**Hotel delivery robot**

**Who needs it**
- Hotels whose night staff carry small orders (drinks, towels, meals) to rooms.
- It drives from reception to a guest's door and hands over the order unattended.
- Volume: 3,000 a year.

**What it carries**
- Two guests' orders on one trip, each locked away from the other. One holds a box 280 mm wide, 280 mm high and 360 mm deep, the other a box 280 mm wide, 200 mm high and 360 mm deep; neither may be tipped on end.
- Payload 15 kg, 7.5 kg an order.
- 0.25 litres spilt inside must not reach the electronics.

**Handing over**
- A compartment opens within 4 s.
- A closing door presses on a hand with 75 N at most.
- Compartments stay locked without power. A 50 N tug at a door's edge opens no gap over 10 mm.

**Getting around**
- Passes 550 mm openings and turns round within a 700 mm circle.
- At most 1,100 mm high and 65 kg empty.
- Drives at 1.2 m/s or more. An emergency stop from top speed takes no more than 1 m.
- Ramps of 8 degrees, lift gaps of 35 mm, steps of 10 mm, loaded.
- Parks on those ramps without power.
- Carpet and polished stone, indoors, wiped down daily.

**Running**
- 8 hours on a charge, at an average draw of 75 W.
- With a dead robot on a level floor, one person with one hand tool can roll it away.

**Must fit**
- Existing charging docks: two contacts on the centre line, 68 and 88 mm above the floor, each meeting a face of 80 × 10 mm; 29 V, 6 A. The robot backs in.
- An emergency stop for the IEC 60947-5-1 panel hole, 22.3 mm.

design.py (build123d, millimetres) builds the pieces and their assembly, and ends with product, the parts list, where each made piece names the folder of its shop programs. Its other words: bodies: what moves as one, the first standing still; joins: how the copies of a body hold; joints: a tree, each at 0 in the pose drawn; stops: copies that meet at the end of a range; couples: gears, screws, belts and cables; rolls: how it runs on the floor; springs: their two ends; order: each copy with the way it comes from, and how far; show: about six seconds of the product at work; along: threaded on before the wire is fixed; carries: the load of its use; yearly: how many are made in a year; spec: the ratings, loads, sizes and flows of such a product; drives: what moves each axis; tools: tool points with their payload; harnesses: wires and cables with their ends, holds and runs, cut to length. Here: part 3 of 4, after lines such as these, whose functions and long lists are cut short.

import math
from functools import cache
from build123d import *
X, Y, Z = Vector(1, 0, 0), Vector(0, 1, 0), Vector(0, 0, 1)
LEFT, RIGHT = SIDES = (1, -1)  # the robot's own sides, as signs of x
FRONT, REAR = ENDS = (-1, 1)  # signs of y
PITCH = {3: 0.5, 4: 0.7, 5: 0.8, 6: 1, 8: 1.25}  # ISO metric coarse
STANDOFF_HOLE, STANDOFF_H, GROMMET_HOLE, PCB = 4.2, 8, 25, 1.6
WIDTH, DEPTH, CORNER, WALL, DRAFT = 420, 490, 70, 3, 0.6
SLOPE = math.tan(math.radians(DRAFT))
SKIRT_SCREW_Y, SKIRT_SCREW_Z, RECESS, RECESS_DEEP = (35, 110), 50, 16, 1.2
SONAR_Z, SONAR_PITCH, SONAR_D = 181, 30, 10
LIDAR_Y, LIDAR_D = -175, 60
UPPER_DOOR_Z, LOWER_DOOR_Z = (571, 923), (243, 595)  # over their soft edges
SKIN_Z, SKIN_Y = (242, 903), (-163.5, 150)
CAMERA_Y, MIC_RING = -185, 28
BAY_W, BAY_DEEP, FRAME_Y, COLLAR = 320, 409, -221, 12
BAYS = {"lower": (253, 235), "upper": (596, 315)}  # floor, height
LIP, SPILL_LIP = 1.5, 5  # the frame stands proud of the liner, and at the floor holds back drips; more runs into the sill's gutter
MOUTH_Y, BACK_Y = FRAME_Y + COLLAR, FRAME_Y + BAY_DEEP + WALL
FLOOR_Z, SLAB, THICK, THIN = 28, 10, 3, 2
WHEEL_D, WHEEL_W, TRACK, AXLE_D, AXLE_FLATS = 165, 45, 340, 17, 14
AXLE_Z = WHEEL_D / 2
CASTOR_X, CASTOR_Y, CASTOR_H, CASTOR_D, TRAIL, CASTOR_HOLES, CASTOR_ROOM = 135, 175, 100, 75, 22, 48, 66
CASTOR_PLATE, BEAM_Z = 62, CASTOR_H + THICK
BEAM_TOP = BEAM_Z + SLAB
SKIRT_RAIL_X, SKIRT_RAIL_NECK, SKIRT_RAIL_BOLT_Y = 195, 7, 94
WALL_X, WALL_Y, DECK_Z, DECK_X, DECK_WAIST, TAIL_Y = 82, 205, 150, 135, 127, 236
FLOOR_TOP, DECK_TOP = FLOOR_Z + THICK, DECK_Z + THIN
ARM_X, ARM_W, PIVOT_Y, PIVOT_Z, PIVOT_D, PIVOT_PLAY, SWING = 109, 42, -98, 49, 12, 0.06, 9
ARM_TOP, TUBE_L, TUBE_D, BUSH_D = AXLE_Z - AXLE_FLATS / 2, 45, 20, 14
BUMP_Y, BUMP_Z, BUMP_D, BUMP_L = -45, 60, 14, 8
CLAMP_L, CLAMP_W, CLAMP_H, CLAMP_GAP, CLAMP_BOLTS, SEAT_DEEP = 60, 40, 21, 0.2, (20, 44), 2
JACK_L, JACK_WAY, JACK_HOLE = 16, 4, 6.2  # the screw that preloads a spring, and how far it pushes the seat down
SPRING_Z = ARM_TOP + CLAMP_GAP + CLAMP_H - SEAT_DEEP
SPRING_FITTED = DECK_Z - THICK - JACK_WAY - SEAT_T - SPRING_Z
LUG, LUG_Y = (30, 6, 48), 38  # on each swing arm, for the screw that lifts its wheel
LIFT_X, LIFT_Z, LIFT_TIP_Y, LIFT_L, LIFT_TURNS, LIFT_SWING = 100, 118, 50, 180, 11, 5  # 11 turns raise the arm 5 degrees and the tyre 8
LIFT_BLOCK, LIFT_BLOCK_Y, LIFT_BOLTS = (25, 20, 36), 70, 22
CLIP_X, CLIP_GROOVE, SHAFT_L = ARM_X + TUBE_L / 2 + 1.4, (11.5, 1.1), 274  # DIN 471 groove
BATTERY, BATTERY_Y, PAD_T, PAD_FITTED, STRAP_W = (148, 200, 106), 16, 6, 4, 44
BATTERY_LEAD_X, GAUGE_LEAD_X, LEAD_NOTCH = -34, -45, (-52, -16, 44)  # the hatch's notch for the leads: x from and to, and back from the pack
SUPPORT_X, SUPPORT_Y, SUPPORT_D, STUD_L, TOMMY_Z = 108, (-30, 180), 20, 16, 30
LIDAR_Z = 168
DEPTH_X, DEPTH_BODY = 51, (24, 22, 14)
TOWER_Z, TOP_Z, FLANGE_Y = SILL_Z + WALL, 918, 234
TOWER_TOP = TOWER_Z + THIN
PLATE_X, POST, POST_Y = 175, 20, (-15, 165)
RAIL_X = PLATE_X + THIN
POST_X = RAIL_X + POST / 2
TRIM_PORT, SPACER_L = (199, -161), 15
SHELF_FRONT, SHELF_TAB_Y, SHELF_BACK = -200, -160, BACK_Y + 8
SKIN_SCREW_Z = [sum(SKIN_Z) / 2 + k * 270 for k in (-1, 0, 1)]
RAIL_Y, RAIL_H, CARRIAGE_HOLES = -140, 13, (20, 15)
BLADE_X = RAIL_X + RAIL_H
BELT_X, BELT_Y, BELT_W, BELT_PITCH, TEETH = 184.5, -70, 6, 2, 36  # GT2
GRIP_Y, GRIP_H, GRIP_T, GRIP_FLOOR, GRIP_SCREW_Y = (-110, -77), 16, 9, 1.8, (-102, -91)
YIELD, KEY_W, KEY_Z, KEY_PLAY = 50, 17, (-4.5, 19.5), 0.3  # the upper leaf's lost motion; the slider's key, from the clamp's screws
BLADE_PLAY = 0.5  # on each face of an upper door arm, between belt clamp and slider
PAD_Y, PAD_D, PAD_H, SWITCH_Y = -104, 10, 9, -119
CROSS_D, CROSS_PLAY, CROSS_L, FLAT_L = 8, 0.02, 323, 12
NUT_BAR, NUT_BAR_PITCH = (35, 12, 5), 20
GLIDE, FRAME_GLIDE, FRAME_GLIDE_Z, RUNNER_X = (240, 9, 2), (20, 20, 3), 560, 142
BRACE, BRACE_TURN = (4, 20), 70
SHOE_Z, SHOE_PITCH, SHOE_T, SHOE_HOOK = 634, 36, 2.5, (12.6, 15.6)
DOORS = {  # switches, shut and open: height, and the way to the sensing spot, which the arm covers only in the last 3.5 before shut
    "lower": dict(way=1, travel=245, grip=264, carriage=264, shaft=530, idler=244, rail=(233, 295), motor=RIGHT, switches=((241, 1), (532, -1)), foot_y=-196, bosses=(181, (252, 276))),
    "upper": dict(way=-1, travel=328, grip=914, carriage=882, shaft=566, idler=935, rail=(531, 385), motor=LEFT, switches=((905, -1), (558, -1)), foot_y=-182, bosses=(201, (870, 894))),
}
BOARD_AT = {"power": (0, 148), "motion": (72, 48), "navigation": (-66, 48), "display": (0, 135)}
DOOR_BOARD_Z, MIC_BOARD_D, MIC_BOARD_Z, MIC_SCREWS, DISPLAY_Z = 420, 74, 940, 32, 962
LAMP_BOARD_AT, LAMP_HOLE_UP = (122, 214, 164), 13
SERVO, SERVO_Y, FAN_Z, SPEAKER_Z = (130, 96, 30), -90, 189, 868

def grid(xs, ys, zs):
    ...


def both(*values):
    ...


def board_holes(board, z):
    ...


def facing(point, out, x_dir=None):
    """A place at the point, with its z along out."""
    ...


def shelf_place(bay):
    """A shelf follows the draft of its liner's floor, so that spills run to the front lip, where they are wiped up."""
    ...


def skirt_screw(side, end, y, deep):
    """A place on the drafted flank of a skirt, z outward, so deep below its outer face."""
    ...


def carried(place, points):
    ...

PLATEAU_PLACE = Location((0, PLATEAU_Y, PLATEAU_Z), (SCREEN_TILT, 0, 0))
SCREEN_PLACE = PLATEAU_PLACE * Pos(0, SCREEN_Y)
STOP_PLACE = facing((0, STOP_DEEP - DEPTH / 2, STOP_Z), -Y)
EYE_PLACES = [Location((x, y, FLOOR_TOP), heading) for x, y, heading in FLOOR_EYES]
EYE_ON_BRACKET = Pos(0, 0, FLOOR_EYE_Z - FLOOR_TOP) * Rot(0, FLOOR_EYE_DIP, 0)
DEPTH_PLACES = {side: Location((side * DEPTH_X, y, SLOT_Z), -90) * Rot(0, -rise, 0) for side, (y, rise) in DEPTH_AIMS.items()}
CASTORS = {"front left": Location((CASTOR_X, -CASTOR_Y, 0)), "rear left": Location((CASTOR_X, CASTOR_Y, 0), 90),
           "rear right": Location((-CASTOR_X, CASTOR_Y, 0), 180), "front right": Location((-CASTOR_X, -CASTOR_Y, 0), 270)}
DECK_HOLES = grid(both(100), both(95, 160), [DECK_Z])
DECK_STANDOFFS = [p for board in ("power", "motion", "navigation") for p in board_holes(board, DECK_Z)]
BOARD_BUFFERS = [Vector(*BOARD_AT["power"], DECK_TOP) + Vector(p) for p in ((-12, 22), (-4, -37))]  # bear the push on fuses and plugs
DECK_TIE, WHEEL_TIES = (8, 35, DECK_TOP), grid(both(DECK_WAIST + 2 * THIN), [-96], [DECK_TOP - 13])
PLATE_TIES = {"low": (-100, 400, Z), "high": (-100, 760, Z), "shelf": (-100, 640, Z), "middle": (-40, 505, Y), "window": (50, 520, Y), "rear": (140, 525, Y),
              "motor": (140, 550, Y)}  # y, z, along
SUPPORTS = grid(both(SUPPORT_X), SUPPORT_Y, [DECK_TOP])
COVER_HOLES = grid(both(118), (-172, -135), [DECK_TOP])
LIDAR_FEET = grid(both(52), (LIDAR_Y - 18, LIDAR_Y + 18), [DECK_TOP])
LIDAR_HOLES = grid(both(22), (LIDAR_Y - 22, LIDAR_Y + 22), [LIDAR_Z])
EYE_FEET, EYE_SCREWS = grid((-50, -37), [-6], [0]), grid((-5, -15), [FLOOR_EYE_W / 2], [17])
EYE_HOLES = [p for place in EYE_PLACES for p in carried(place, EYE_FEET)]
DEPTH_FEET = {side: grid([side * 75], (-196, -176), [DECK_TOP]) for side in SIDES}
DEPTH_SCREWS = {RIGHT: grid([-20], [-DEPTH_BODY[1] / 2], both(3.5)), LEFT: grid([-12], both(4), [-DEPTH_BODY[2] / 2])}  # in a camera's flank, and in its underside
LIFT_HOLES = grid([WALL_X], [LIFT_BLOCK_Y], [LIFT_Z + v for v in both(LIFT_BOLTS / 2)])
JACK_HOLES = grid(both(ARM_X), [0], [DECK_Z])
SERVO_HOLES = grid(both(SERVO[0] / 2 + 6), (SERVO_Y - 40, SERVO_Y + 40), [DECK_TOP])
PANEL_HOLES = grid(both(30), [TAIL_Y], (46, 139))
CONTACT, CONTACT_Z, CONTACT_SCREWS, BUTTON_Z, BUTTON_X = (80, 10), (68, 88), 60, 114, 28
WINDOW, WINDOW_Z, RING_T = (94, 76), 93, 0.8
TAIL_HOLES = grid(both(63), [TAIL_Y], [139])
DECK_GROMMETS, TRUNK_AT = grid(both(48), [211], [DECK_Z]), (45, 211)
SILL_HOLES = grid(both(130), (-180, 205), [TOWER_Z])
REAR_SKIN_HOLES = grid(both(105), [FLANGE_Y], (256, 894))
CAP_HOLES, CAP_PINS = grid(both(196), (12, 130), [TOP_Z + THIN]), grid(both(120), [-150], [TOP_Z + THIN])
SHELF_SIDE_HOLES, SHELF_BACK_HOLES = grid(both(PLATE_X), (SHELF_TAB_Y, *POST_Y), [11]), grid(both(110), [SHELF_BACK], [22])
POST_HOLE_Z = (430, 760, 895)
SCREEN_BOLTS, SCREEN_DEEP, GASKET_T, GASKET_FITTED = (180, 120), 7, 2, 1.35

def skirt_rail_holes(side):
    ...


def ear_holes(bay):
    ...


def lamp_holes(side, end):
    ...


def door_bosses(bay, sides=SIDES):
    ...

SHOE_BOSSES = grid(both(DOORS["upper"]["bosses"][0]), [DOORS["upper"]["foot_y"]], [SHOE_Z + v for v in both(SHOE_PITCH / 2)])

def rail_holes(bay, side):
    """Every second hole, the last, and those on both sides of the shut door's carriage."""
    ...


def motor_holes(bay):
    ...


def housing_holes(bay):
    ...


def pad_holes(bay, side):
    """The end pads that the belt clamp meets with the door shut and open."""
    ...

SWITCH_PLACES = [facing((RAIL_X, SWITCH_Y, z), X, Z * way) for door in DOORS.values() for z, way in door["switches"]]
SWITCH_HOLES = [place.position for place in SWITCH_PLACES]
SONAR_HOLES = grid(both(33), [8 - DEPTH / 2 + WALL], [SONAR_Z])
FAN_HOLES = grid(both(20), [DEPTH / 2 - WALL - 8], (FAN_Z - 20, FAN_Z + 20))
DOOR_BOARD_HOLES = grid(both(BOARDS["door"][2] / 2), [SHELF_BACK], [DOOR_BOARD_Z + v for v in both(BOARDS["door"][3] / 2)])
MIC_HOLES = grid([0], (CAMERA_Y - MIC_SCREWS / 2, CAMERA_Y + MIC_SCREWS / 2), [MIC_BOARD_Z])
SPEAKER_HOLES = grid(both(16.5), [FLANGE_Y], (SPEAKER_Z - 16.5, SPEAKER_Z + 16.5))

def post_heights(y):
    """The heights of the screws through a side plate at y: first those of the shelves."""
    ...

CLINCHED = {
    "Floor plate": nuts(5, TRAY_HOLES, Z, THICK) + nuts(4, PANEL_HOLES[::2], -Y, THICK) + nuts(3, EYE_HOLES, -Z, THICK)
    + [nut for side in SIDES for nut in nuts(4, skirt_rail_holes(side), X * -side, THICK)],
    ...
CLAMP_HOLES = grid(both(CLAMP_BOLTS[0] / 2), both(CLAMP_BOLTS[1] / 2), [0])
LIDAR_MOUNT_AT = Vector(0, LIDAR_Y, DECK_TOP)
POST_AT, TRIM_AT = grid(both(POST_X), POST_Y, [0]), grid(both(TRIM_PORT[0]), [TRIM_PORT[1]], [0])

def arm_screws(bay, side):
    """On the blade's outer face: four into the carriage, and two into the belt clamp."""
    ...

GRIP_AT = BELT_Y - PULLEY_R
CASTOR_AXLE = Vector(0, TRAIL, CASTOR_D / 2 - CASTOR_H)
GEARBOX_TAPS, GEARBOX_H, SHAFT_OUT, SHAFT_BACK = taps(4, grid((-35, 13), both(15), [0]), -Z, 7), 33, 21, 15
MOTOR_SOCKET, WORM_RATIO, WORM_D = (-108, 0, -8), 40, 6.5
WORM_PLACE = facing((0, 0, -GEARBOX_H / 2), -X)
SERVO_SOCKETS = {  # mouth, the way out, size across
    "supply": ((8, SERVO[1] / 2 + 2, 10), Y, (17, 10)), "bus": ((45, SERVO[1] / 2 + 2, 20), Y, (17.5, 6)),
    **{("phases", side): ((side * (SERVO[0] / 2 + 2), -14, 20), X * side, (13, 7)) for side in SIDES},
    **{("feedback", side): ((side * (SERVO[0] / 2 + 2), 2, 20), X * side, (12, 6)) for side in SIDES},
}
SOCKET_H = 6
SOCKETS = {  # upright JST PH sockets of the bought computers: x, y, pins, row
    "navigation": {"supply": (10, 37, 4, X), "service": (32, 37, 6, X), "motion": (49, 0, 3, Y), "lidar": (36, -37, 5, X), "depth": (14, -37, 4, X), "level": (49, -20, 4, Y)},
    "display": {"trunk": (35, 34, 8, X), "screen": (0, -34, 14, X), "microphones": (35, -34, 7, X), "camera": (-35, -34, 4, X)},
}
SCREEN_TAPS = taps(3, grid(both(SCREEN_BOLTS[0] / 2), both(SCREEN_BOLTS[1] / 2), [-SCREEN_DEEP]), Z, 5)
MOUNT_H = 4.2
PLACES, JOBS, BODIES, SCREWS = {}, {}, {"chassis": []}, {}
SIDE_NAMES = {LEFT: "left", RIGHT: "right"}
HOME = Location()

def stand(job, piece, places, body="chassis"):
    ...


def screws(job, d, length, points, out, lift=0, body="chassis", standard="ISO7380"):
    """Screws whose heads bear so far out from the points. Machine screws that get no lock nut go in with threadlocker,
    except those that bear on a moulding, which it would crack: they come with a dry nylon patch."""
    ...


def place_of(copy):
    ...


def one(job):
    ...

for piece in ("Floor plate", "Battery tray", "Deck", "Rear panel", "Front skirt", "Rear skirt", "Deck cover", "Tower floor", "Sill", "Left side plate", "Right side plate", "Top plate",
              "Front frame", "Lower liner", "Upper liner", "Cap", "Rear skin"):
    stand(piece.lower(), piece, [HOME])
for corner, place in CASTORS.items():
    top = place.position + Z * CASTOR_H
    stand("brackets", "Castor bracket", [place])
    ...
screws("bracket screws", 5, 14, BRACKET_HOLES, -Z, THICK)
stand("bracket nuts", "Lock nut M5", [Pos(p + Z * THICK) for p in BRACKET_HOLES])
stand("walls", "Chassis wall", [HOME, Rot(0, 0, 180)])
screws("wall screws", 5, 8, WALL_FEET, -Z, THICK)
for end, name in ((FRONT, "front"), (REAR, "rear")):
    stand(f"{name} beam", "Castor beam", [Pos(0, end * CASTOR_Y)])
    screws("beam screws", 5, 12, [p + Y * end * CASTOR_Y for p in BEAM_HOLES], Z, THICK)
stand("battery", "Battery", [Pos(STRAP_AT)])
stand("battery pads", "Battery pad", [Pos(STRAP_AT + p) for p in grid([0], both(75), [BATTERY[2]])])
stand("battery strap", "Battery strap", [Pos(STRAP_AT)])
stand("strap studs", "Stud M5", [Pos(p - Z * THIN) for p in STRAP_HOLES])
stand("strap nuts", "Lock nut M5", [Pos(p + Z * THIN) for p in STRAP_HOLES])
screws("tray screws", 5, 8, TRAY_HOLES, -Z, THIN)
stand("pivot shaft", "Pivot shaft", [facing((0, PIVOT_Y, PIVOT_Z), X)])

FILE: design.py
for side, name in SIDE_NAMES.items():
    arm, out, pivot = f"{name} arm", X * side, Vector(side * ARM_X, PIVOT_Y, PIVOT_Z)
    hub, bump = facing((side * TRACK / 2, 0, AXLE_Z), out, Z), Vector(side * (ARM_X - ARM_W / 2), BUMP_Y, BUMP_Z)
    stand(arm, "Swing arm", [Pos(side * ARM_X, 0)], arm)
    stand(f"{name} tube", "Pivot tube", [facing(pivot, X)], arm)
    stand(f"{name} lug", "Lift lug", [Pos(side * ARM_X, LUG_Y, ARM_TOP)], arm)
    stand(f"{name} lift block", "Lift block", [facing((side * (WALL_X + THICK), LIFT_BLOCK_Y, LIFT_Z), Z, out)])
    screws("lift block screws", 5, 14, [(side * p.X, p.Y, p.Z) for p in LIFT_HOLES], -out)
    stand("lift screws", "Lift screw", [facing((side * LIFT_X, LIFT_TIP_Y + LIFT_L, LIFT_Z), Y)], f"{name} lift screw")
    stand(f"{name} bushes", "Pivot bush", [facing(pivot + way * TUBE_L / 2, way) for way in (X, -X)], arm)
    stand(f"{name} hub motor", "Hub stator", [hub], arm)
    stand(f"{name} hub motor", "Hub rotor", [hub], f"{name} wheel")
    stand(f"{name} hub motor", "Tyre", [hub], f"{name} wheel")
    stand(f"{name} hub motor", "Hub bearing", [hub * Pos(0, 0, z) for z in (-20, 10)], f"{name} wheel")
    stand(f"{name} hub motor", "Hub brake", [hub], arm)
    stand(f"{name} clamp", "Axle clamp", [Pos(side * ARM_X, 0, ARM_TOP + CLAMP_GAP)], arm)
    screws(f"{name} clamp bolts", 5, 16, [p + Vector(side * ARM_X, 0, ARM_TOP) for p in CLAMP_HOLES], -Z, THICK, arm, "ISO4762")
    stand(f"{name} bump stop", "Bump stop", [facing(bump, -out)], arm)
    screws(f"{name} bump screw", 6, 20, [bump], -out, BUMP_L, arm)
    stand(f"{name} bump nut", "Lock nut M6", [facing(bump + out * THICK, out)], arm)
    stand(f"{name} skirt rail", "Skirt rail", [Rot(0, 0, 90 - 90 * side)])
    screws("skirt rail screws", 4, 12, skirt_rail_holes(side), out, SKIRT_RAIL_NECK)
    stand("circlips", "Circlip", [facing((side * (CLIP_X + 0.05), PIVOT_Y, PIVOT_Z), out)])
    stand("springs", "Spring", [Pos(side * ARM_X, 0, SPRING_Z)])
    stand("spring seats", "Spring seat", [facing((side * ARM_X, 0, DECK_Z - THICK - JACK_WAY), -Z)])
screws("jack screws", 6, JACK_L, JACK_HOLES, Z, THIN)
screws("deck screws", 5, 12, DECK_HOLES, Z, THIN)
stand("deck lock nuts", "Lock nut M5", [facing(p - Z * THICK, -Z) for p in DECK_HOLES])
stand("deck standoffs", "Standoff", [Pos(p) for p in DECK_STANDOFFS])
stand("board buffers", "Board buffer", [Pos(p) for p in BOARD_BUFFERS])
stand("deck grommets", "Grommet", [Pos(p) for p in DECK_GROMMETS])
stand("supports", "Tower support", [Pos(p) for p in SUPPORTS])
stand("support nuts", "Lock nut M8", [facing(p - Z * (THIN + THICK), -Z) for p in SUPPORTS])
BOARD_PLACES = {name: facing((*at, DISPLAY_Z), -Z, -X) if name == "display" else Pos(*at, DECK_Z + STANDOFF_H) for name, at in BOARD_AT.items()}
stand("base boards", "Power board", [BOARD_PLACES["power"]])
stand("base boards", "Motion board", [BOARD_PLACES["motion"]])
stand("base boards", "Navigation computer", [BOARD_PLACES["navigation"]])
screws("base board screws", 3, 6, DECK_STANDOFFS, Z, STANDOFF_H + PCB)
stand("servo drive", "Servo drive", [Pos(0, SERVO_Y, DECK_TOP)])
screws("servo screws", 4, 6, SERVO_HOLES, Z, THIN)
stand("lidar mount", "Lidar mount", [Pos(LIDAR_MOUNT_AT)])
stand("lidar", "Lidar", [Pos(0, LIDAR_Y, LIDAR_Z)])
screws("lidar screws", 3, 6, LIDAR_HOLES, -Z, THIN)
screws("mount screws", 4, 6, LIDAR_FEET + DEPTH_FEET[RIGHT] + DEPTH_FEET[LEFT], Z, THIN)
for side, name, bracket, out in ((RIGHT, "depth camera", "Camera bracket", -X), (LEFT, "level camera", "Level camera bracket", -Z)):
    stand(bracket.lower(), bracket, [HOME])
    stand(name, "Depth camera", [DEPTH_PLACES[side]])
    screws(f"{name} screws", 3, 6, carried(DEPTH_PLACES[side], DEPTH_SCREWS[side]), out, THIN)
for k, place in enumerate(EYE_PLACES):
    stand(f"sensor bracket {k}", "Sensor bracket", [place])
    stand(f"floor sensor {k}", "Floor sensor", [place * EYE_ON_BRACKET])
    screws(f"floor sensor {k} screws", 3, 6, carried(place * EYE_ON_BRACKET, EYE_SCREWS), Plane(place).y_dir, THIN)
screws("sensor bracket screws", 3, 8, EYE_HOLES, Z, THIN, standard="ISO4762")

PANEL_FACE = DEPTH / 2 - THICK
stand("charging bars", "Charging bar", [facing((0, PANEL_FACE, z), Y) for z in CONTACT_Z])
for p in grid(both(CONTACT_SCREWS / 2), [PANEL_FACE], CONTACT_Z):  # on the right, a ring terminal lies between the two nuts
    stand("bar studs", "Stud M4", [facing(p + Y * THICK, -Y)])
    stand("bar nuts", "Thin nut M4", [facing(p - Y * 2.5, -Y)])
    stand("bar lock nuts", "Lock nut M4", [facing(p - Y * (4.5 + RING_T * (p.X < 0)), -Y)])
for piece, x in (("Power button", -BUTTON_X), ("Service port", 0), ("Release button", BUTTON_X)):
    stand("panel parts", piece, [facing((x, PANEL_FACE, BUTTON_Z), Y)])
    stand("panel nuts", "Panel nut", [facing((x, PANEL_FACE - 2.5, BUTTON_Z), -Y)])
screws("panel screws", 4, 8, PANEL_HOLES, Y, 2.5)

for end, name in ((FRONT, "front"), (REAR, "rear")):
    stand(f"{name} lenses", "Left lamp lens", [Rot(0, 0, 90 + 90 * end)])
    stand(f"{name} lenses", "Right lamp lens", [Rot(0, 0, 90 + 90 * end)])
    for side in SIDES:
        x, y, z = LAMP_BOARD_AT
        stand(f"{name} lamps", "Lamp board", [facing((side * x, end * (y - PCB), z), Y * end, X * -end)])
        screws(f"{name} lamp screws", 2.9, 9.5, lamp_holes(side, end), Y * -end, PCB)
        for y in SKIRT_SCREW_Y:
            seat = Plane(skirt_screw(side, end, y, RECESS_DEEP))
            screws(f"{name} skirt screws", 4, 10, [seat.origin], seat.z_dir)
screws("rear skirt screws", 4, 8, TAIL_HOLES, Y, 2.5)
stand("stop button", "Stop button", [STOP_PLACE])
stand("stop button", "Stop button head", [STOP_PLACE], "stop head")
stand("stop nut", "Stop button nut", [STOP_PLACE * Pos(0, 0, -WALL) * Rot(180, 0, 0)])
stand("sonar", "Sonar", [facing((0, SONAR_HOLES[0].Y, SONAR_HOLES[0].Z), -Y)])
screws("sonar screws", 2.9, 9.5, SONAR_HOLES, Y, PCB)
FAN_PLACE = facing((0, FAN_HOLES[0].Y, FAN_Z), -Y)
stand("fan", "Fan frame", [FAN_PLACE])
stand("fan", "Fan rotor", [FAN_PLACE], "fan")
screws("fan screws", 2.9, 16, FAN_HOLES, -Y, 10)
screws("cover screws", 4, 8, COVER_HOLES, Z, 2.5)

for side, name in SIDE_NAMES.items():
    out = X * side
    for piece, y in zip(("Front post", "Rear post"), POST_Y):
        stand("posts", piece, [facing((side * POST_X, y, TOWER_TOP), Z, out)])
        screws("plate screws", 5, 16, grid([side * PLATE_X], [y], POST_HOLE_Z), -out)
        for bay, z in zip(BAYS, post_heights(y)):
            screws(f"{bay} shelf screws", 5, 16, [(side * PLATE_X, y, z)], -out, THIN)
    for bay, z in zip(BAYS, post_heights(SHELF_TAB_Y)):
        screws(f"{bay} shelf screws", 5, 8, [(side * PLATE_X, SHELF_TAB_Y, z)], -out, THIN)
    stand("trims", "Edge trim", [facing((side * TRIM_PORT[0], TRIM_PORT[1], SKIN_Z[side == RIGHT]), Z * side, out)])
    stand(f"{name} skin", "Side skin", [facing((side * WIDTH / 2, 0, sum(SKIN_Z) / 2), out, Y)])
    screws("skin screws", 4, 12, grid([side * (POST_X + POST / 2)], [POST_Y[1]], SKIN_SCREW_Z), out, 2.5)
stand("lower spacers", "Spacer", [Pos(p + Z * TOWER_TOP) for p in TRIM_AT])
stand("upper spacers", "Spacer", [Pos(p + Z * SKIN_Z[1]) for p in TRIM_AT])
for job, z, out in (("foot screws", TOWER_Z, -Z), ("head screws", TOP_Z + THIN, Z)):
    screws(job, 6, 16, [p + Z * z for p in POST_AT], out)
    screws(job, 3, 25, [p + Z * z for p in TRIM_AT], out)
screws("sill screws", 4, 8, SILL_HOLES, -Z, WALL)
stand("tower beams", "Tower beam", [Pos(0, y, TOWER_TOP) for y in SUPPORT_Y])
screws("tower screws", 6, 12, [(p.X, p.Y, TOWER_TOP) for p in SUPPORTS], Z, THIN)
stand("floor grommet", "Grommet", [Pos(*TRUNK_AT, TOWER_Z)])
stand("top grommet", "Grommet", [Pos(*TRUNK_AT, TOP_Z)])
stand("display computer", "Display computer", [BOARD_PLACES["display"]])
screws("display screws", 2.9, 9.5, board_holes("display", DISPLAY_Z), -Z, PCB)
stand("speaker", "Speaker", [facing((0, FLANGE_Y, SPEAKER_Z), Y)])
screws("speaker screws", 3, 10, SPEAKER_HOLES, Y, 2)
stand("speaker nuts", "Lock nut M3", [facing(p - Y * THIN, -Y) for p in SPEAKER_HOLES])
stand("switches", "Door switch", SWITCH_PLACES)
screws("switch screws", 3, 12, SWITCH_HOLES, X, 7.5)

for bay, door in DOORS.items():
    leaf, shaft, near, flat = f"{bay} leaf", f"{bay} shaft", X * door["motor"], Z * -door["way"]
    centre, joint = Vector(0, BELT_Y, door["shaft"]), PLATE_X - GEARBOX_H - SHAFT_BACK
    stand(f"{bay} shelf", "Shelf", [shelf_place(bay)])
    stand(f"{bay} motor", "Door motor", [facing(centre + near * PLATE_X, near, -Y)])
    stand(f"{bay} motor", "Door motor shaft", [facing(centre + near * PLATE_X, near, flat)], shaft)
    stand(f"{bay} motor", "Door motor worm", [facing(centre + near * PLATE_X, near, -Y) * WORM_PLACE], f"{bay} worm")
    screws(f"{bay} motor screws", 4, 8, motor_holes(bay), near)
    stand(f"{bay} coupling", "Coupling", [facing(centre + near * joint, -near, flat)], shaft)
    stand(f"{bay} housing", "Bearing housing", [facing(centre - near * PLATE_X, near)])
    stand(f"{bay} bearing", "Bearing outer ring", [facing(centre - near * PLATE_X, near)])
    stand(f"{bay} bearing", "Bearing inner ring", [facing(centre - near * PLATE_X, near)], shaft)
    screws(f"{bay} housing screws", 4, 8, housing_holes(bay), near, THICK)
    stand(shaft, "Cross shaft", [facing(centre + near * (joint - CROSS_L / 2), flat)], shaft)
    stand(f"{bay} set screws", "Set screw", [facing(centre + near * x + flat * 7, flat) for x in (joint - 6, joint + 6, BELT_X + 8, -BELT_X - 8)], shaft)
    stand(leaf, f"{bay.title()} door", [HOME], leaf)
    screws(f"{bay} leaf screws", 2.9, 9.5, door_bosses(bay), Y, THIN, leaf)
    for side, name in SIDE_NAMES.items():
        out, idler = X * side, Vector(side * BELT_X, BELT_Y, door["idler"])
        stand(f"{bay} pulleys", "Pulley", [facing(centre + out * BELT_X, out, flat)], shaft)
        stand(f"{bay} {name} idler", "Idler sleeve", [facing(idler, out)])
        stand(f"{bay} {name} idler", "Idler", [facing(idler, out)], f"{bay} {name} idler")
        stand(f"{bay} {name} nut bar", "Idler nut bar", [facing((side * PLATE_X, BELT_Y - NUT_BAR_PITCH / 2, door["idler"]), -out)])
        screws(f"{bay} {name} idler screws", 5, 20, [idler], out, 5.5)
        screws(f"{bay} {name} idler screws", 5, 8, [(side * RAIL_X, BELT_Y - NUT_BAR_PITCH, door["idler"])], out)
        stand(f"{bay} belts", f"{bay.title()} belt", [facing((side * BELT_X, BELT_Y, door["shaft"]), X, flat)])
        stand(f"{bay} {name} rail", f"{bay.title()} rail", [facing((side * RAIL_X, RAIL_Y, door["rail"][0]), out, Z)])
        stand(f"{bay} {name} rail", f"{bay.title()} carriage", [facing((side * RAIL_X, RAIL_Y, door["carriage"]), out, Z)], leaf)
        screws(f"{bay} {name} rail screws", 3, 8, rail_holes(bay, side), out, 3.5, standard="ISO4762")
        stand(f"{bay} pads", "End pad", [facing(p, out) for p in pad_holes(bay, side)])
        screws(f"{bay} pad screws", 3, 14, pad_holes(bay, side), out, PAD_H)
        grip_x, gripped = (BLADE_X - BLADE_PLAY, "upper clamps") if bay == "upper" else (BLADE_X, leaf)
        stand(f"{bay} belt clamps", "Belt clamp", [facing((side * grip_x, GRIP_AT, door["grip"]), -out, Y)], gripped)
        if bay == "lower":
            stand(f"{bay} door arms", "Lower door arm", [facing(Z * door["carriage"], Z * side, out)], leaf)
            screws("lower arm screws", 2.9, 9.5, arm_screws(bay, side)[1], out, body=leaf)
        else:
            stand(f"{bay} door arms", f"{name.title()} door arm", [Pos(Z * door["carriage"])], leaf)
            stand("sliders", "Door slider", [facing((side * grip_x, sum(GRIP_SCREW_Y) / 2, door["grip"]), out, Y * side)], "upper clamps")
            screws("slider screws", 2.9, 13, arm_screws(bay, side)[1], out, BLADE_PLAY + THIN, "upper clamps")
        screws(f"{bay} arm screws", 3, 5, arm_screws(bay, side)[0], out, body=leaf)
    stand(f"{bay} bay lamp", "Bay lamp", [Location((0, MOUTH_Y, sum(BAYS[bay]) + LIP), (-DRAFT, 0, 0))])
    screws("ear screws", 2.9, 9.5, ear_holes(bay), Y, WALL)
    screws("liner screws", 2.9, 9.5, carried(shelf_place(bay), SHELF_BACK_HOLES), Y, THIN)
DOOR_BOARD_PLACE = facing((0, SHELF_BACK, DOOR_BOARD_Z), Y, -X)
stand("door board", "Door board", [DOOR_BOARD_PLACE])
screws("door board screws", 2.9, 9.5, DOOR_BOARD_HOLES, Y, PCB)
stand("brace", "Door brace", [HOME], "upper leaf")
stand("glide", "Door glide", [facing((0, WALL + BRACE[0] - DEPTH / 2, LOWER_DOOR_Z[1] - 5), Y)], "upper leaf")
stand("shoes", "Door shoe", [facing(p - Z * SHOE_PITCH / 2, Y, X * side) for p, side in zip(SHOE_BOSSES[::2], SIDES)], "upper leaf")
screws("upper leaf screws", 2.9, 9.5, SHOE_BOSSES, Y, SHOE_T, "upper leaf")
for piece, leaf in (("Top edge", "upper leaf"), ("Middle edge", "upper leaf"), ("Bottom edge", "lower leaf")):
    stand(piece.lower(), piece, [HOME], leaf)
stand("frame glides", "Frame glide", [facing(p, -Y) for p in grid(both(RUNNER_X), [FRAME_Y], [FRAME_GLIDE_Z])])

stand("gasket", "Screen gasket", [SCREEN_PLACE])
stand("screen", "Touchscreen", [SCREEN_PLACE])
stand("screen", "Screen bezel", [SCREEN_PLACE])
stand("screen brackets", "Screen bracket", [SCREEN_PLACE * Pos(x, 0, -SCREEN_DEEP) for x in both(SCREEN_BOLTS[0] / 2)])
screws("screen screws", 3, 6, carried(SCREEN_PLACE, [Vector(t["from"]) for t in SCREEN_TAPS]), -Plane(SCREEN_PLACE).z_dir, THIN)
stand("camera", "Camera", [Pos(0, CAMERA_Y, MIC_BOARD_Z)])
stand("microphone seat", "Microphone seat", [Pos(0, CAMERA_Y, MIC_BOARD_Z)])
stand("microphone board", "Microphone board", [facing((0, CAMERA_Y, MIC_BOARD_Z), -Z)])
screws("microphone screws", 2.9, 9.5, MIC_HOLES, -Z, PCB)
stand("antennas", "Antenna", [PLATEAU_PLACE * Pos(x, 148, -WALL) * Rot(180, 0, 0) for x in (-85, 0, 85)])
for side, name in SIDE_NAMES.items():
    screws(f"{name} cap screws", 2.9, 13, [p for p in CAP_HOLES if p.X * side > 0], -Z, THIN)
screws("rear skin screws", 4, 8, REAR_SKIN_HOLES, Y, 2.5)

JOINS = []
for piece, seats in CLINCHED.items():
    for k, place in enumerate(PLACES[piece], 1):
        for d, seat, out in seats:
            stand(f"{piece.lower()} nuts", f"Clinch nut M{d}", [place * facing(seat, out)])
            JOINS += [[JOBS[f"{piece.lower()} nuts"][-1], f"{piece}-{k}", "press"]]  # clinched: the sheet flows into the nut's groove

MOUNTS = {  # adhesive mounts for cable ties, by the job that they stick to
    "rear beam": [facing((-48, CASTOR_Y - 8, BEAM_TOP), Z, Y)],
    "front beam": [facing((0, -CASTOR_Y, BEAM_Z), -Z, Y)],
    "deck": [facing((x, y, DECK_TOP), Z, along) for x, y, along in ((95, -185, Y), (88, -118, Y), (86, -18, Y), (-70, -22, X))],
    "front skirt": [facing((x, WALL - DEPTH / 2, z), Y, along) for x, z, along in ((52, 128, Z), (-50, 158, X))],
    "rear skirt": [facing((x, DEPTH / 2 - WALL, 208), -Y) for x in both(58)],
    "lower liner": [facing((x, BACK_Y, z), Y, along) for x, z, along in ((TRUNK_AT[0], 325, Z), (110, 460, X), (-110, 460, X), (110, 416, X))],
    "upper liner": [facing((TRUNK_AT[0], BACK_Y, z), Y, Z) for z in (650, 750, 850)],
    "screen": [SCREEN_PLACE * facing((x, -50, -SCREEN_DEEP), -Z, Y) for x in both(35)],
}
for host, places in MOUNTS.items():
    stand(f"{host} mounts", "Tie mount", places)


# Order of assembly. In service:
#   dead robot        to roll it, 11 turns of each lift screw, with a 6 key through the rear skirt; to empty it, rear skin, then a nut driver on each door motor's tail
#   skirts            their screws; each draws off 150 on its service loop, and parts at one plug
#   fuses             rear skirt; those that lie deeper reset themselves
#   battery           rear skirt, its plugs and tie, then four screws from below, with the robot on a stand
#   castor            four screws from below
#   hub motor         skirts and skirt rail, its plugs and ties, four clamp bolts through the floor plate
#   belts and rails   rear skin and side skin; for the upper belts the cap too
#   door board        rear skin; for a door motor its side skin too
#   head boards       the three skins, the cap's four screws and its one plug; the upper door follows the top plate
#   base boards, lidar    skirts; the tower lifts off whole after four M8 nuts and the trunk's plug
def put(job, way, travel=40):
    return [{"put": JOBS.get(job, [job]), "from": list(way), "travel": travel}]


def fit(*jobs, travel=30, back=False):
    """Steps for copies that go in along their own axes, one step for each direction."""
    ways = {}
    for copy in (copy for job in jobs for copy in JOBS[job]):
        ways.setdefault(tuple(round(v, 5) + 0 for v in Plane(place_of(copy)).z_dir * (-1 if back else 1)), []).append(copy)
    return [{"put": copies, "from": list(way), "travel": travel} for way, copies in ways.items()]


def group(name, steps, way, travel):
    return [{"group": name, "steps": steps}, *put(f"@{name}", way, travel)]


def first(job):
    return [{"put": JOBS[job]}]


ORDER = first("floor plate") + fit("floor plate nuts") + put("brackets", Z) + fit("bracket screws") + fit("bracket nuts")
for k, place in enumerate(EYE_PLACES):
    ORDER += group(f"floor sensor unit {k + 1}", first(f"sensor bracket {k}") + put(f"floor sensor {k}", -Plane(place).y_dir) + fit(f"floor sensor {k} screws"), Z, 90)
ORDER += fit("sensor bracket screws")
gear = first("front beam") + put("walls", Z) + fit("chassis wall nuts") + put("rear beam", -Z) + fit("beam screws") + fit("rear beam mounts", "front beam mounts")
gear += group("deck unit", first("deck") + fit("deck nuts") + put("deck standoffs", -Z) + fit("deck grommets"), Z, 40) + fit("deck screws") + fit("supports")
gear += fit("deck lock nuts", "support nuts", travel=18)
gear += put("left lift block", X) + put("right lift block", -X) + fit("lift block screws") + put("pivot shaft", X, 300)
for (side, name), spring, seat in zip(SIDE_NAMES.items(), JOBS["springs"], JOBS["spring seats"]):
    gear += group(f"{name} drive unit", first(f"{name} arm") + put(f"{name} tube", X, 50) + put(f"{name} lug", Z) + fit(f"{name} bushes") + put(f"{name} hub motor", Z, 100)
                  + put(f"{name} clamp", Z, 100) + fit(f"{name} clamp bolts") + put(spring, Z, 80) + put(seat, Z), X * side, 130)
    gear += fit(f"{name} bump stop") + fit(f"{name} bump screw") + fit(f"{name} bump nut", travel=15)
ORDER += group("running gear", gear + fit("circlips", travel=6) + fit("jack screws"), Z, 160) + fit("wall screws")
for corner in CASTORS:
    ORDER += put(f"{corner} castor", -Z, 110) + fit(f"{corner} castor screws")
ORDER += group("battery unit", first("battery tray") + put("strap studs", -Z) + put("battery", Z) + put("battery pads", Z) + put("battery strap", Z, 130) + fit("strap nuts"), -Z, 130)
ORDER += fit("tray screws") + fit("lift screws", travel=LIFT_L + 10) + put("left skirt rail", X) + put("right skirt rail", -X) + fit("skirt rail screws")
ORDER += fit("board buffers") + put("base boards", Z, 80) + fit("base board screws") + put("servo drive", Z, 80) + fit("servo screws") + fit("deck mounts")
ORDER += group("lidar unit", first("lidar mount") + put("lidar", Z) + fit("lidar screws"), Z, 60)
ORDER += group("depth camera unit", first("camera bracket") + put("depth camera", X) + fit("depth camera screws"), Z, 80)
ORDER += group("level camera unit", first("level camera bracket") + put("level camera", Z) + fit("level camera screws"), Z, 80) + fit("mount screws")
BAR_STUDS = {bar: JOBS["bar studs"][k::2] for k, bar in enumerate(JOBS["charging bars"])}
bars = [step for bar, studs in BAR_STUDS.items() for step in group(f"{bar.lower()} unit", [{"put": [bar]}, {"put": studs, "from": list(Y), "travel": 30}], Y, 40)]
ORDER += group("panel unit", first("rear panel") + bars + fit("bar nuts") + fit("bar lock nuts") + fit("panel parts") + fit("panel nuts"), Y, 40) + fit("panel screws")
ORDER += group("front skirt unit", first("front skirt") + put("front lenses", -Y, 60) + put("front lamps", Y) + fit("front lamp screws") + put("stop button", -Y, 60) + fit("stop nut")
               + put("sonar", Y, 60) + fit("sonar screws") + fit("front skirt mounts"), -Y, 260)
ORDER += fit("front skirt screws") + put("deck cover", Z, 80) + fit("cover screws", travel=60)
ORDER += group("tower foot", first("tower floor") + put("tower beams", Z) + fit("tower floor nuts") + fit("floor grommet") + put("posts", Z) + put("lower spacers", Z) + put("trims", Z)
               + fit("foot screws") + put("sill", -Z) + fit("sill screws"), Z, 40)
ORDER += fit("tower screws")
for side, name in SIDE_NAMES.items():
    idlers = [step for bay in DOORS for step in fit(f"{bay} {name} idler", f"{bay} {name} nut bar") + fit(f"{bay} {name} idler screws")]
    rails = [step for bay in DOORS for step in fit(f"{bay} {name} rail") + fit(f"{bay} {name} rail screws")]
    switches = fit("switches") + fit("switch screws") if side == LEFT else []
    ORDER += group(f"{name} side", first(f"{name} side plate") + fit(f"{name} side plate nuts") + idlers + rails + switches, Z, 700)
ORDER += fit("plate screws")
for bay, door in DOORS.items():
    near = X * door["motor"]
    ORDER += put(f"{bay} motor", -near) + fit(f"{bay} motor screws") + fit(f"{bay} coupling")
    ORDER += group(f"{bay} bearing unit", first(f"{bay} housing") + put(f"{bay} bearing", -near), near, 50) + fit(f"{bay} housing screws") + put(f"{bay} shaft", -near, 340)
    ORDER += fit(f"{bay} pulleys") + fit(f"{bay} set screws", travel=12)
for bay, lift in zip(BAYS, (13, 10)):  # each shelf slides in between the clinch nuts, the lower one over the sill
    ORDER += [{"put": JOBS[f"{bay} shelf"], "path": [[0, 0, lift], [0, -70, 0], [0, 0, -2], [0, -390, 0]]}] + fit(f"{bay} shelf screws")
for bay in DOORS:
    ORDER += fit(f"{bay} pads") + fit(f"{bay} pad screws")
    ORDER += [{"put": JOBS[f"{bay} belts"], "in_place": "wound"}] + fit(f"{bay} belt clamps", back=True)  # endless belts, looped over their slack idlers
ORDER += group("bays", first("lower liner") + put("lower bay lamp", Z * SLOPE - Y) + put("front frame", -Y)
               + group("upper bay", first("upper liner") + put("upper bay lamp", Z * SLOPE - Y), Y, 420) + fit("ear screws") + fit("door board") + fit("door board screws")
               + fit("lower liner mounts", "upper liner mounts", "frame glides"), -Y, 470)
ORDER += fit("liner screws")
ORDER += group("rear skirt unit", first("rear skirt") + put("rear lenses", Y, 60) + put("rear lamps", -Y) + fit("rear lamp screws") + put("fan", -Y) + fit("fan screws")
               + fit("rear skirt mounts"), Y, 320)  # the base stays open behind until the trunk is plugged in at both ends
ORDER += fit("rear skirt screws")
ORDER += group("lower door unit", first("lower leaf") + put("bottom edge", Y) + put("lower door arms", Y) + fit("lower leaf screws"), -Y, 170) + fit("lower arm screws")
ORDER += group("upper door unit", first("upper leaf") + put("brace", Y, 80) + fit("glide") + put("middle edge", -Z) + put("top edge", Z) + put("shoes", Y) + put("upper door arms", Y)
               + fit("upper leaf screws"), Z, 390) + fit("upper arm screws")  # its shoes enter the trims from above
ORDER += fit("sliders") + fit("slider screws") + put("upper spacers", Z)
ORDER += group("top unit", first("top plate") + fit("top plate nuts") + fit("top grommet") + fit("speaker") + fit("speaker screws") + fit("speaker nuts"), Z, 120) + fit("head screws")
ORDER += group("cap unit", first("cap") + fit("gasket") + put("screen", Z) + fit("screen brackets", back=True, travel=80) + fit("screen screws") + put("camera", -Z, 60)
               + put("microphone seat", -Z) + put("microphone board", -Z) + fit("microphone screws") + fit("antennas", travel=90) + fit("screen mounts", travel=80)
               + fit("display computer", travel=70) + fit("display screws", travel=70), Z, 60)
ORDER += [{"put": JOBS[f"{name} cap screws"], "path": [[0, 0, -35], [side * 40, 0, 0]]} for side, name in SIDE_NAMES.items()]  # upward, in the open lanes beside the side plates
ORDER += [{"put": JOBS[f"{name} skin"], "path": [[0, 6, 0], [side * 40, 0, 0]]} for side, name in SIDE_NAMES.items()]
ORDER += fit("skin screws") + put("rear skin", Y, 110) + fit("rear skin screws")


# Joints, drives and joins
def hinge(name, on, moves, at, axis, **more):
    return {"name": name, "type": "hinge", "on": on, "moves": moves, "at": list(at), "axis": list(axis), **more}


JOINTS, DRIVES, COUPLES, STOPS, SPRINGS = [], [], [], [], []
for (side, name), spring, wall in zip(SIDE_NAMES.items(), JOBS["springs"], JOBS["walls"]):
    JOINTS += [hinge(f"{name} suspension", "chassis", f"{name} arm", (side * ARM_X, PIVOT_Y, PIVOT_Z), X, range=[-SWING, SWING], holds_by="load"),  # the floor moves it against its spring
               hinge(f"{name} wheel", f"{name} arm", f"{name} wheel", (side * TRACK / 2, 0, AXLE_Z), X)]
    DRIVES += [{"joint": f"{name} wheel", "by": JOBS[f"{name} hub motor"][:2], "rated": 7, "peak": 15, "speed": 1044, "brake": True}]  # 174 rpm is 1.5 m/s; the drive ramps at 0.8 m/s2
    STOPS += [{"joint": f"{name} suspension", "at": at, "between": [one(f"{name} bump stop"), wall]} for at in (-SWING, SWING)]
    SPRINGS += [{"copy": spring, "from": [f"{name} arm", [side * ARM_X, 0, SPRING_Z]], "to": ["chassis", [side * ARM_X, 0, SPRING_Z + SPRING_FITTED]]}]
    JOINTS += [{"name": f"{name} wheel lift", "type": "screw", "on": "chassis", "moves": f"{name} lift screw", "at": [side * LIFT_X, LIFT_BLOCK_Y, LIFT_Z], "axis": [0, -1, 0], "pitch": PITCH[8],
                "range": [0, 360 * LIFT_TURNS], "after": {f"{name} suspension": LIFT_SWING}}]
    JOINS += [[one(f"{name} {piece}"), one(f"{name} arm"), "weld"] for piece in ("tube", "lug")]  # TIG fillets inside the channel, and on both faces of the lug
    JOINS += [[bush, one(f"{name} tube"), "press"] for bush in JOBS[f"{name} bushes"]]
for corner, place in CASTORS.items():
    top = place.position + Z * CASTOR_H
    JOINTS += [hinge(f"{corner} swivel", "chassis", f"{corner} fork", top, Z), hinge(f"{corner} castor", f"{corner} fork", f"{corner} roller", top + CASTOR_AXLE, X)]
for bay, door in DOORS.items():
    JOINTS += [{"name": f"{bay} door", "type": "slide", "on": "chassis", "moves": f"{bay} leaf", "at": [BLADE_X, RAIL_Y, door["carriage"]], "axis": [0, 0, door["way"]], "range": [0, door["travel"]]},
               hinge(f"{bay} shaft", "chassis", f"{bay} shaft", (0, BELT_Y, door["shaft"]), X)]
    DRIVES += [{"joint": f"{bay} door", "by": JOBS[f"{bay} motor"][:2], "rated": 50, "peak": 56, "speed": 120, "brake": True}]
    worm = JOBS[f"{bay} motor"][2]
    JOINTS += [hinge(f"{bay} worm", "chassis", f"{bay} worm", place_of(worm).position, Y)]
    COUPLES += [{"follows": f"{bay} worm", "drive": f"{bay} shaft", "ratio": WORM_RATIO, "between": [worm, JOBS[f"{bay} motor"][1]], "unit": True}]
    COUPLES += [{"follows": f"{bay} shaft", "drive": f"{bay} door", "ratio": -door["way"] * 360 / (TEETH * BELT_PITCH), "between": [one(f"{bay} pulleys"), one(f"{bay} belt clamps")],
                 "belt": one(f"{bay} belts")}]
    STOPS += [{"joint": f"{bay} door", "at": at, "between": [one(f"{bay} belt clamps"), pad]} for at, pad in zip((0, door["travel"]), JOBS[f"{bay} pads"])]
    for (side, name), pulley, belt in zip(SIDE_NAMES.items(), JOBS[f"{bay} pulleys"], JOBS[f"{bay} belts"]):
        idler = f"{bay} {name} idler"
        JOINTS += [hinge(idler, "chassis", idler, (side * BELT_X, BELT_Y, door["idler"]), X)]
        COUPLES += [{"follows": idler, "drive": f"{bay} shaft", "between": [JOBS[idler][1], pulley], "belt": belt}]
JOINTS += [{"name": "upper door yield", "type": "slide", "on": "upper leaf", "moves": "upper clamps", "at": list(place_of(one("sliders")).position), "axis": [0, 0, -1], "range": [0, YIELD],
            "holds_by": "load"}]  # the leaf's weight keeps the sliders at the tops of their slots
STOPS += [{"joint": "upper door yield", "at": at, "between": [one("sliders"), one("upper door arms")]} for at in (0, YIELD)]
JOINTS += [{"name": "emergency stop", "type": "slide", "on": "chassis", "moves": "stop head", "at": list(STOP_PLACE.position), "axis": [0, 1, 0], "range": [0, 4]},
           hinge("fan", "chassis", "fan", FAN_PLACE.position, Y)]
JOINS += [[beam, one("tower floor"), "weld"] for beam in JOBS["tower beams"]]  # spot welds at 40 pitch
# Standoffs and studs are clinched like the nuts
JOINS += [[copy, one(host), "press"] for job, host in (("deck standoffs", "deck"), ("strap studs", "battery tray")) for copy in JOBS[job]]
JOINS += [[stud, bar, "press"] for bar, studs in BAR_STUDS.items() for stud in studs]
JOINS += [[copy, one(host), "glue"] for job, host in (
    ("front lenses", "front skirt"), ("rear lenses", "rear skirt"), ("camera", "cap"), ("antennas", "cap"), ("battery pads", "battery"), ("gasket", "cap"), ("glide", "brace"),
    ("brace", "upper leaf"), ("top edge", "upper leaf"), ("middle edge", "upper leaf"), ("middle edge", "brace"), ("bottom edge", "lower leaf"), ("frame glides", "front frame"),
    ("lower liner", "front frame"), ("upper liner", "front frame"),  # sealed all round their laps, so that each bay is one tub
    ("sill", "tower floor"),  # a bead of polyurethane sealant all round the cut-out, drawn down by the four screws
    ("microphone seat", "microphone board"), ("board buffers", "deck"), *((f"{host} mounts", host) for host in MOUNTS)) for copy in JOBS[job]]


# Wiring
PINS = {name: nets.split() for name, nets in {
    "link": "+24V_CTL GND +12V CAN_H CAN_L COIL DRIVE RELEASE V_MAIN V_DRIVE V_CHARGE REAR_LAMPS FAN REAR_FLOOR START SHUTDOWN",
    "panel": "START +24V_RUN +24V_RUN +24V_KEY RELEASE +12V GND REAR_FLOOR",
    "navigation": "+12V_NAV +12V_NAV GND GND",
    "bus": "CAN_H CAN_L GND",
    "drive": "CAN_H CAN_L GND ENABLE GND +24V_CTL",
    **{name: f"BRAKE_FEED {name.upper()}_BRAKE" for name in SIDE_NAMES.values()},
    "feedback": "+5V GND A B HALL_U HALL_V HALL_W",
    "floor": "+12V GND LEFT_FLOOR +12V GND RIGHT_FLOOR",
    "front": "+12V FRONT_LAMPS +12V FRONT_LAMPS +5V TRIGGER ECHO GND",
    "stop": "COIL +24V_CTL STOP_FEED ENABLE",
    "rear": "+12V REAR_LAMPS +12V REAR_LAMPS +12V FAN",
    "trunk": "+24V_TOWER GND COIL GND CAN_H CAN_L",
    "head": "+12V_HEAD +12V_HEAD GND GND CAN_H CAN_L +12V_BAYS UPPER_LAMP",
    **{bay: "{0}_M1 {0}_M2 +3V3 GND {0}_A {0}_B".format(bay.upper()) for bay in DOORS},
    "switches": " ".join(f"+12V_BAYS GND {bay.upper()}_{end}" for bay in DOORS for end in ("SHUT", "OPENED")),
    "microphones": "+3V3 GND SCK WS SD0 SD1 SD2",
}.items()}
COLOURS = {"GND": "black", "CAN_H": "yellow", "CAN_L": "green", "U": "yellow", "V": "green", "W": "blue", "CHARGE": "red", "COIL": "orange", "D+": "green"}
POWER, MOTION, NAVIGATION = JOBS["base boards"]
DOOR_BOARD, DISPLAY = one("door board"), one("display computer")


def plug(board, ref, **more):
    return {"board": board, "ref": ref, **more}


def wire_end(on, by, at, out, row=None, **more):
    return {"on": on, "by": by, "at": list(at), "out": list(out), **({"row": list(row)} if row else {}), **more}


def lead(copy, at, out):
    """Where a unit's own lead leaves it, in its coordinates."""
    place = Plane(place_of(copy) * facing(at, out))
    return wire_end(copy, "lead", place.origin, place.z_dir)


def computer_plug(name, socket, **more):
    x, y, pins, row = SOCKETS[name][socket]
    mouth = Plane(BOARD_PLACES[name] * facing((x, y, PCB + SOCKET_H), Z, row))
    return wire_end(DISPLAY if name == "display" else NAVIGATION, f"JST PH {pins}", mouth.origin, mouth.z_dir, mouth.x_dir, **more)


def floor_lead(k):
    return lead(one(f"floor sensor {k}"), (-14, 0, 22), Z)


def servo_plug(socket, by, **more):
    mouth, out, _ = SERVO_SOCKETS[socket]
    return wire_end(one("servo drive"), by, place_of(one("servo drive")).position + mouth, out, out.cross(Z), **more)


def tie(on, seat, up, along, bundle):
    return {"tie": on, "at": list(Vector(seat) + up * bundle / 2), "along": list(along)}


def mount_tie(host, k, bundle, **more):
    place = Plane(MOUNTS[host][k] * Pos(0, 0, MOUNT_H))
    return {**tie(JOBS[f"{host} mounts"][k], place.origin, place.z_dir, place.x_dir, bundle), **more}


def plate_tie(side, name, bundle):
    y, z, along = PLATE_TIES[name]
    return tie(one(f"{SIDE_NAMES[side]} side plate"), (side * PLATE_X, y, z), X * -side, along, bundle)


def fork(at, along):
    return {"at": list(at), "along": list(along)}


def colour(net, k):
    return "red" if net.startswith("+") else COLOURS.get(net, ("white", "blue", "grey", "brown")[k % 4])


def wires(nets, a, b, size, amps, pin_a=1, pin_b=1):
    """One wire a net, from these pins onward."""
    return [[net, f"{a}.{pin_a + k}", f"{b}.{pin_b + k}", f"{size} {colour(net, k)}", amps] for k, net in enumerate(nets)]


def cores(kind, d, nets, a, b, pin_a=1, pin_b=1):
    listed = [[net, str(pin_a + k), str(pin_b + k), colour(net, k + 1), 0.1] for k, net in enumerate(nets)]
    return {"kind": kind, "d": d, "from": a, "to": b, **({"cores": listed} if nets else {})}


def can_pair(a, b):
    return [cores("2x0.14 twisted pair", 3, PINS["bus"][:2], a, b, 5, 5)]


def harness(name, after, ends, holds, runs, single=(), cables=()):
    return {"name": name, "after": JOBS[after][-1], "ends": ends, "holds": holds, "runs": runs, "wires": list(single), "cables": list(cables)}


def link(name, after, a, b, way, nets, size, amps, cover="twisted", **holds):
    return harness(name, after, {"a": a, "b": b}, holds, [{"via": ["a", *way, "b"], "cover": cover}], wires(nets, "a", "b", size, amps))


def cable(name, after, a, b, way, kind, d, nets=(), **holds):
    return harness(name, after, {"a": a, "b": b}, holds, [["a", *way, "b"]], cables=[cores(kind, d, nets, "a", "b")])


# Supply rails: source, volts, amps
#   +24V_KEY    pack, 20 A and 2 A fuses; the key gives +24V_RUN or RELEASE     25.6 V, 0.5 A
#   +24V_MAIN   relay K1, whose coil hangs on +24V_RUN                          25.6 V, 19 A at full load
#   +24V_CTL    resettable fuse behind K1: relays, brakes, the drive's logic    25.6 V, 0.9 A
#   +24V_DRIVE  relay K2, closed after a precharge through 100 ohm              25.6 V, 16 A
#   +24V_TOWER  3 A fuse; the door board's relay gives +24V_DOORS
#   +12V_BASE   converter on the power board; resettable fuses give +12V_NAV, 2.6 A, and +12V, 0.75 A
#   +12V_TOWER  converter on the door board; resettable fuses give +12V_HEAD, 1.5 A, and +12V_BAYS, 0.5 A
#   CHARGE      the two bars, 8 A fuse and diode; V_CHARGE senses the dock      29 V, 6 A
# The stop button's first contact (COIL) drops K2 and the door relay; its second (ENABLE) disables the drive and lets the spring brakes fall.
# The power button pulls K1 in, which then holds itself; the controller drops it at the next press, or with a tenth of the charge left.
# The release is a key switch. It drops K1, so that nothing can drive, and lifts the brakes through the stop's second contact, so that a stop still sets them.
# Speed is held to what the floor in sight allows: the level camera sees it from 0.35 m on, and 1.5 m/s needs 1.6 m of it. The floor sensors alone allow 0.4 m/s, as in reverse.
# Down ramps, which are marked on the map, it is held to 0.5 m/s from before their top edge.
# Driver or input, and the cable that reaches it
#   hub motors, Halls, encoders servo drive                                     Left wheel, Right wheel
#   hub brakes, 0.25 A each     motion board, or the release key alone          Left wheel, Right wheel
#   door motors and encoders    two DRV8871 on the door board; the worms lock   Lower motor, Upper motor
#   four door switches          door board                                      Door switches
#   stop button                 relay coils, brakes and the drive's enable      Front skirt, Front loom, Board link, Drive bus, Trunk
#   sonar and front lamps       motion board                                    Front skirt, Front loom
#   three floor sensors         motion board                                    Front loom, Rear panel
#   fan and rear lamps          motion board, by way of the power board         Rear skirt, Board link
#   power button, release key   power board, motion board                       Rear panel
#   battery gauge               CAN, terminated on motion and door board        Battery gauge
#   lidar, depth cameras, port  navigation computer                             Lidar, Depth camera, Level camera, Service
#   bay lamps                   door board                                      Lower bay lamp, Head
#   screen, camera, microphones, antennas, speaker    display computer          their own leads, Head
USB, FRONT_LAMP, REAR_LAMP = ["+5V", "D-", "D+", "GND"], ["+12V", "FRONT_LAMPS>GND"], ["+12V", "REAR_LAMPS>GND"]
START, PORT, RELEASE = JOBS["panel parts"]
LATER, CAP_ON = {"after": JOBS["liner screws"][-1]}, {"after": "@cap unit"}
SKIRT_PLUG_AT, DEPTH_LEAD = Vector(0, -234, 104), (-DEPTH_BODY[0], 0, -5)
HARNESSES = [
    link("Battery", "panel screws", lead(one("battery"), (BATTERY_LEAD_X, BATTERY[1] / 2, 93), Y), plug(POWER, "J1"), [56, "t", 166, [-48, 197, 126], [-50, 211, 150], [-52, 208, 190], [-52, 192, 207]],
         ["GND", "+24V_BAT"], "AWG12 silicone", 19, "sleeve", t=mount_tie("rear beam", 0, 10.2)),
    link("Battery gauge", "panel screws", lead(one("battery"), (GAUGE_LEAD_X, BATTERY[1] / 2, 100), Y), plug(POWER, "J9"), [210, [-60, 160, 130], [-64, 190, 130], [-55, 215, 140], [-53, 216, 152], [-64, 205, 184], [-68, 186, 188]],
         PINS["bus"], "AWG26", 0.1),
    link("Drive supply", "panel screws", plug(POWER, "J2", keyed="female; the battery's is male"), servo_plug("supply", "XT60"), [125, [8, 96, 206], [8, 78, 185], [8, 60, 158], "t", 64],
         ["GND", "+24V_DRIVE"], "AWG12 silicone", 16, "sleeve", t=tie(one("deck"), DECK_TIE, Z, Y, 10.2)),
    link("Drive bus", "panel screws", plug(MOTION, "J3"), servo_plug("bus", "JST XH 6"), [65, [45, 3, 183], [45, -20, 174]], PINS["drive"], "AWG26", 0.1),
    link("Board link", "panel screws", plug(POWER, "J6"), plug(MOTION, "J1"), [75, [54, 95, 198]], PINS["link"], "AWG26", 0.5, "ties"),
    link("Computer supply", "panel screws", plug(POWER, "J7"), computer_plug("navigation", "supply"), [55, [-56, 97, 188]], PINS["navigation"], "AWG24", 0.8),
    link("Computer bus", "panel screws", plug(MOTION, "J2"), computer_plug("navigation", "motion"), [75, [8, 48, 188]], PINS["bus"], "AWG26", 0.1),
    link("Lidar", "panel screws", lead(one("lidar"), (-15, LIDAR_D / 2 + 0.5, 19), Y), computer_plug("navigation", "lidar"), [175, [-24, -90, 186], [-30, -10, 187]],
         ["+12V", "GND", "TX", "RX", "SYNC"], "AWG26", 0.25, "sleeve"),
    cable("Level camera", "panel screws", lead(one("level camera"), DEPTH_LEAD, -X), computer_plug("navigation", "level", keyed="by the length of its lead"),
          [300, [51, -190, 186], [46, -138, 185], [16, -50, 185], [-10, 6, 196]], "USB cable", 3, USB),
    cable("Depth camera", "panel screws", lead(one("depth camera"), DEPTH_LEAD, -X), computer_plug("navigation", "depth", keyed="by the length of its lead"),
          [260, [-51, -190, 172], [-52, -138, 185], [-52, -50, 185], [-52, -8, 193]], "USB cable", 3, USB),
    cable("Service", "panel screws", lead(PORT, (0, 0, -22), -Z), computer_plug("navigation", "service"),
          [270, [-14, 201, 116], [-38, 208, 130], [-43, 213, 152], [-38, 200, 196], [-34, 110, 198]], "USB cable", 3, USB),

    harness("Rear panel", "panel screws",
            {"charge": plug(POWER, "J3"), "buttons": plug(POWER, "J4"), "power": lead(START, (0, 0, -22), -Z), "release": lead(RELEASE, (0, 0, -22), -Z), "floor": floor_lead(2),
             **{name: wire_end(stud, "ring M4", place_of(nut).position + Y * RING_T, X, -Y) for name, stud, nut in zip(("minus", "plus"), JOBS["bar studs"][2:], JOBS["bar lock nuts"][2:])}},
            {"above": fork((48, 209, 172), Z), "below": fork((48, 209, 122), Z)},
            [["charge", 65, [38, 193, 196], "above"], ["buttons", 55, [48, 195, 188], "above"], {"via": ["above", 52, "below"], "cover": "tape"},
             ["below", 105, [30, 200, 100], [-18, 204, 110], "power"], ["below", 50, [42, 204, 108], [31, 207, 112], "release"],
             ["below", 95, [30, 222, 92], [0, 235, 88], "plus"], ["below", 115, [36, 220, 78], [0, 235, 68], "minus"], ["below", 100, [42, 203, 92], [6, 195, 74], "floor"]],
            wires(["CHARGE"], "charge", "plus", "AWG18", 6) + wires(["GND"], "charge", "minus", "AWG18", 6, 2)
            + wires(PINS["panel"][:2], "buttons", "power", "AWG26", 0.01) + wires(PINS["panel"][2:5], "buttons", "release", "AWG26", 0.5, 3)
            + wires(PINS["panel"][5:], "buttons", "floor", "AWG26", 0.03, 6)),
    harness("Front loom", "panel screws",  # it ends in a service loop, on which the front skirt draws off before it is unplugged
            {"board": plug(MOTION, "J4"), "loop": plug(MOTION, "J5"), "floor": plug(MOTION, "J8"), "left": floor_lead(0), "right": floor_lead(1),
             "skirt": wire_end(one("front skirt"), "Micro-Fit 2x6", SKIRT_PLUG_AT, -X, Z, mates="Front skirt.loom", after="@front skirt unit")},
            {"t1": mount_tie("deck", 0, 4.6), "t2": mount_tie("deck", 1, 6), "t3": mount_tie("deck", 2, 6), "t4": mount_tie("front beam", 0, 3.4)},
            [["board", 55, [78, 5, 178], [84, -4, 163], "t3"], ["loop", 55, [94, 5, 179], [88, -4, 163], "t3"], ["floor", 75, [87, 12, 188], [86, -2, 166], "t3"],
             {"via": ["t3", 105, "t2"], "cover": "tape"}, ["t2", 72, "t1"],
             {"via": ["t1", 320, [88, -205, 156], [68, -210, 146], [50, -217, 132], [20, -203, 120], [-35, -203, 120], [-60, -218, 121], [-48, -230, 118], "skirt"], "cover": "braid"},
             {"via": ["t2", 185, [76, -141, 159], [25, -142.5, 159], [3, -152, 145], [0, -148, 110], "t4"], "cover": "sleeve"},  # it lies on edges of the deck and the lidar mount
             ["t4", 95, [10, -205, 95], [32, -226, 76], "left"], ["t4", 95, [-10, -205, 95], [-32, -226, 76], "right"]],
            wires(PINS["front"], "board", "skirt", "AWG26", 0.1) + wires(PINS["stop"], "loop", "skirt", "AWG26", 0.5, 1, 9)
            + wires(PINS["floor"][:3], "floor", "left", "AWG26", 0.03) + wires(PINS["floor"][3:], "floor", "right", "AWG26", 0.03, 4)),
    harness("Front skirt", "front skirt mounts",
            {"loom": wire_end(one("front skirt"), "Micro-Fit 2x6", SKIRT_PLUG_AT, X, Z, mates="Front loom.skirt"), "left": plug(JOBS["front lamps"][0], "J1"), "right": plug(JOBS["front lamps"][1], "J1"),
             "sonar": wire_end(one("sonar"), "JST PH 4", (-19, SONAR_HOLES[0].Y + PCB + SOCKET_H, SONAR_Z), Y, X), "stop": lead(one("stop button"), (10, 0, -22), X)},
            {"t1": mount_tie("front skirt", 0, 4.6), "t2": mount_tie("front skirt", 1, 2)},
            [["loom", 62, [42, -234, 107], "t1"], ["t1", 65, [42, -224, 149], "stop"], ["t1", 135, [58, -229, 156], [70, -210, 161], [90, -198, 168], [114, -193, 172], "left"],
             ["t1", 120, [40, -228, 165], [5, -216, 170], [-12, -212, 178], "sonar"], ["t1", 135, [38, -229, 162], [0, -226, 167], [-30, -231, 162], "t2"],
             ["t2", 110, [-66, -228, 158], [-68, -210, 160], [-90, -198, 166], [-114, -193, 172], "right"]],
            wires(FRONT_LAMP, "loom", "left", "AWG26", 0.1) + wires(FRONT_LAMP, "loom", "right", "AWG26", 0.1, 3)
            + wires(PINS["front"][4:], "loom", "sonar", "AWG26", 0.1, 5) + wires(PINS["stop"], "loom", "stop", "AWG26", 0.5, 9)),
    harness("Rear skirt", "rear skirt mounts",  # tied to the skirt alone, with a service loop to the board's rear edge
            {"board": plug(POWER, "J5", after="@rear skirt unit", keyed="red housing"), "left": plug(JOBS["rear lamps"][0], "J1"), "right": plug(JOBS["rear lamps"][1], "J1"), "fan": lead(one("fan"), (25, 8, 5), X)},
            {"t1": mount_tie("rear skirt", 0, 3.4), "t2": mount_tie("rear skirt", 1, 2)},
            [{"via": ["board", 260, [66, 175, 192], [66, 130, 200], [78, 116, 202], [90, 130, 204], [88, 215, 208], "t1"], "cover": "braid"}, ["t1", 38, [40, 232, 203], "fan"],
             ["t1", 125, [30, 237, 215], [-30, 237, 215], "t2"],
             *([tie_name, 120, [side * 85, 230, 200], [side * 122, 208, 194], [side * 124, 194, 184], name] for tie_name, (side, name) in zip(("t1", "t2"), SIDE_NAMES.items()))],
            wires(REAR_LAMP, "board", "left", "AWG26", 0.1) + wires(REAR_LAMP, "board", "right", "AWG26", 0.1, 3) + wires(PINS["rear"][4:], "board", "fan", "AWG26", 0.1, 5)),
    harness("Trunk", "tower screws", {"a": plug(POWER, "J8"), "b": plug(DOOR_BOARD, "J1", **LATER)}, {"t": mount_tie("lower liner", 0, 6, **LATER)},
            [{"via": ["a", 180, [45, 186, 200], [*TRUNK_AT, 226], [45, 207, 282], "t", 80, [45, 212, 356], [45, 226, 374], "b"], "cover": "braid"}],
            wires(PINS["trunk"][:4], "a", "b", "AWG22", 2), can_pair("a", "b")),
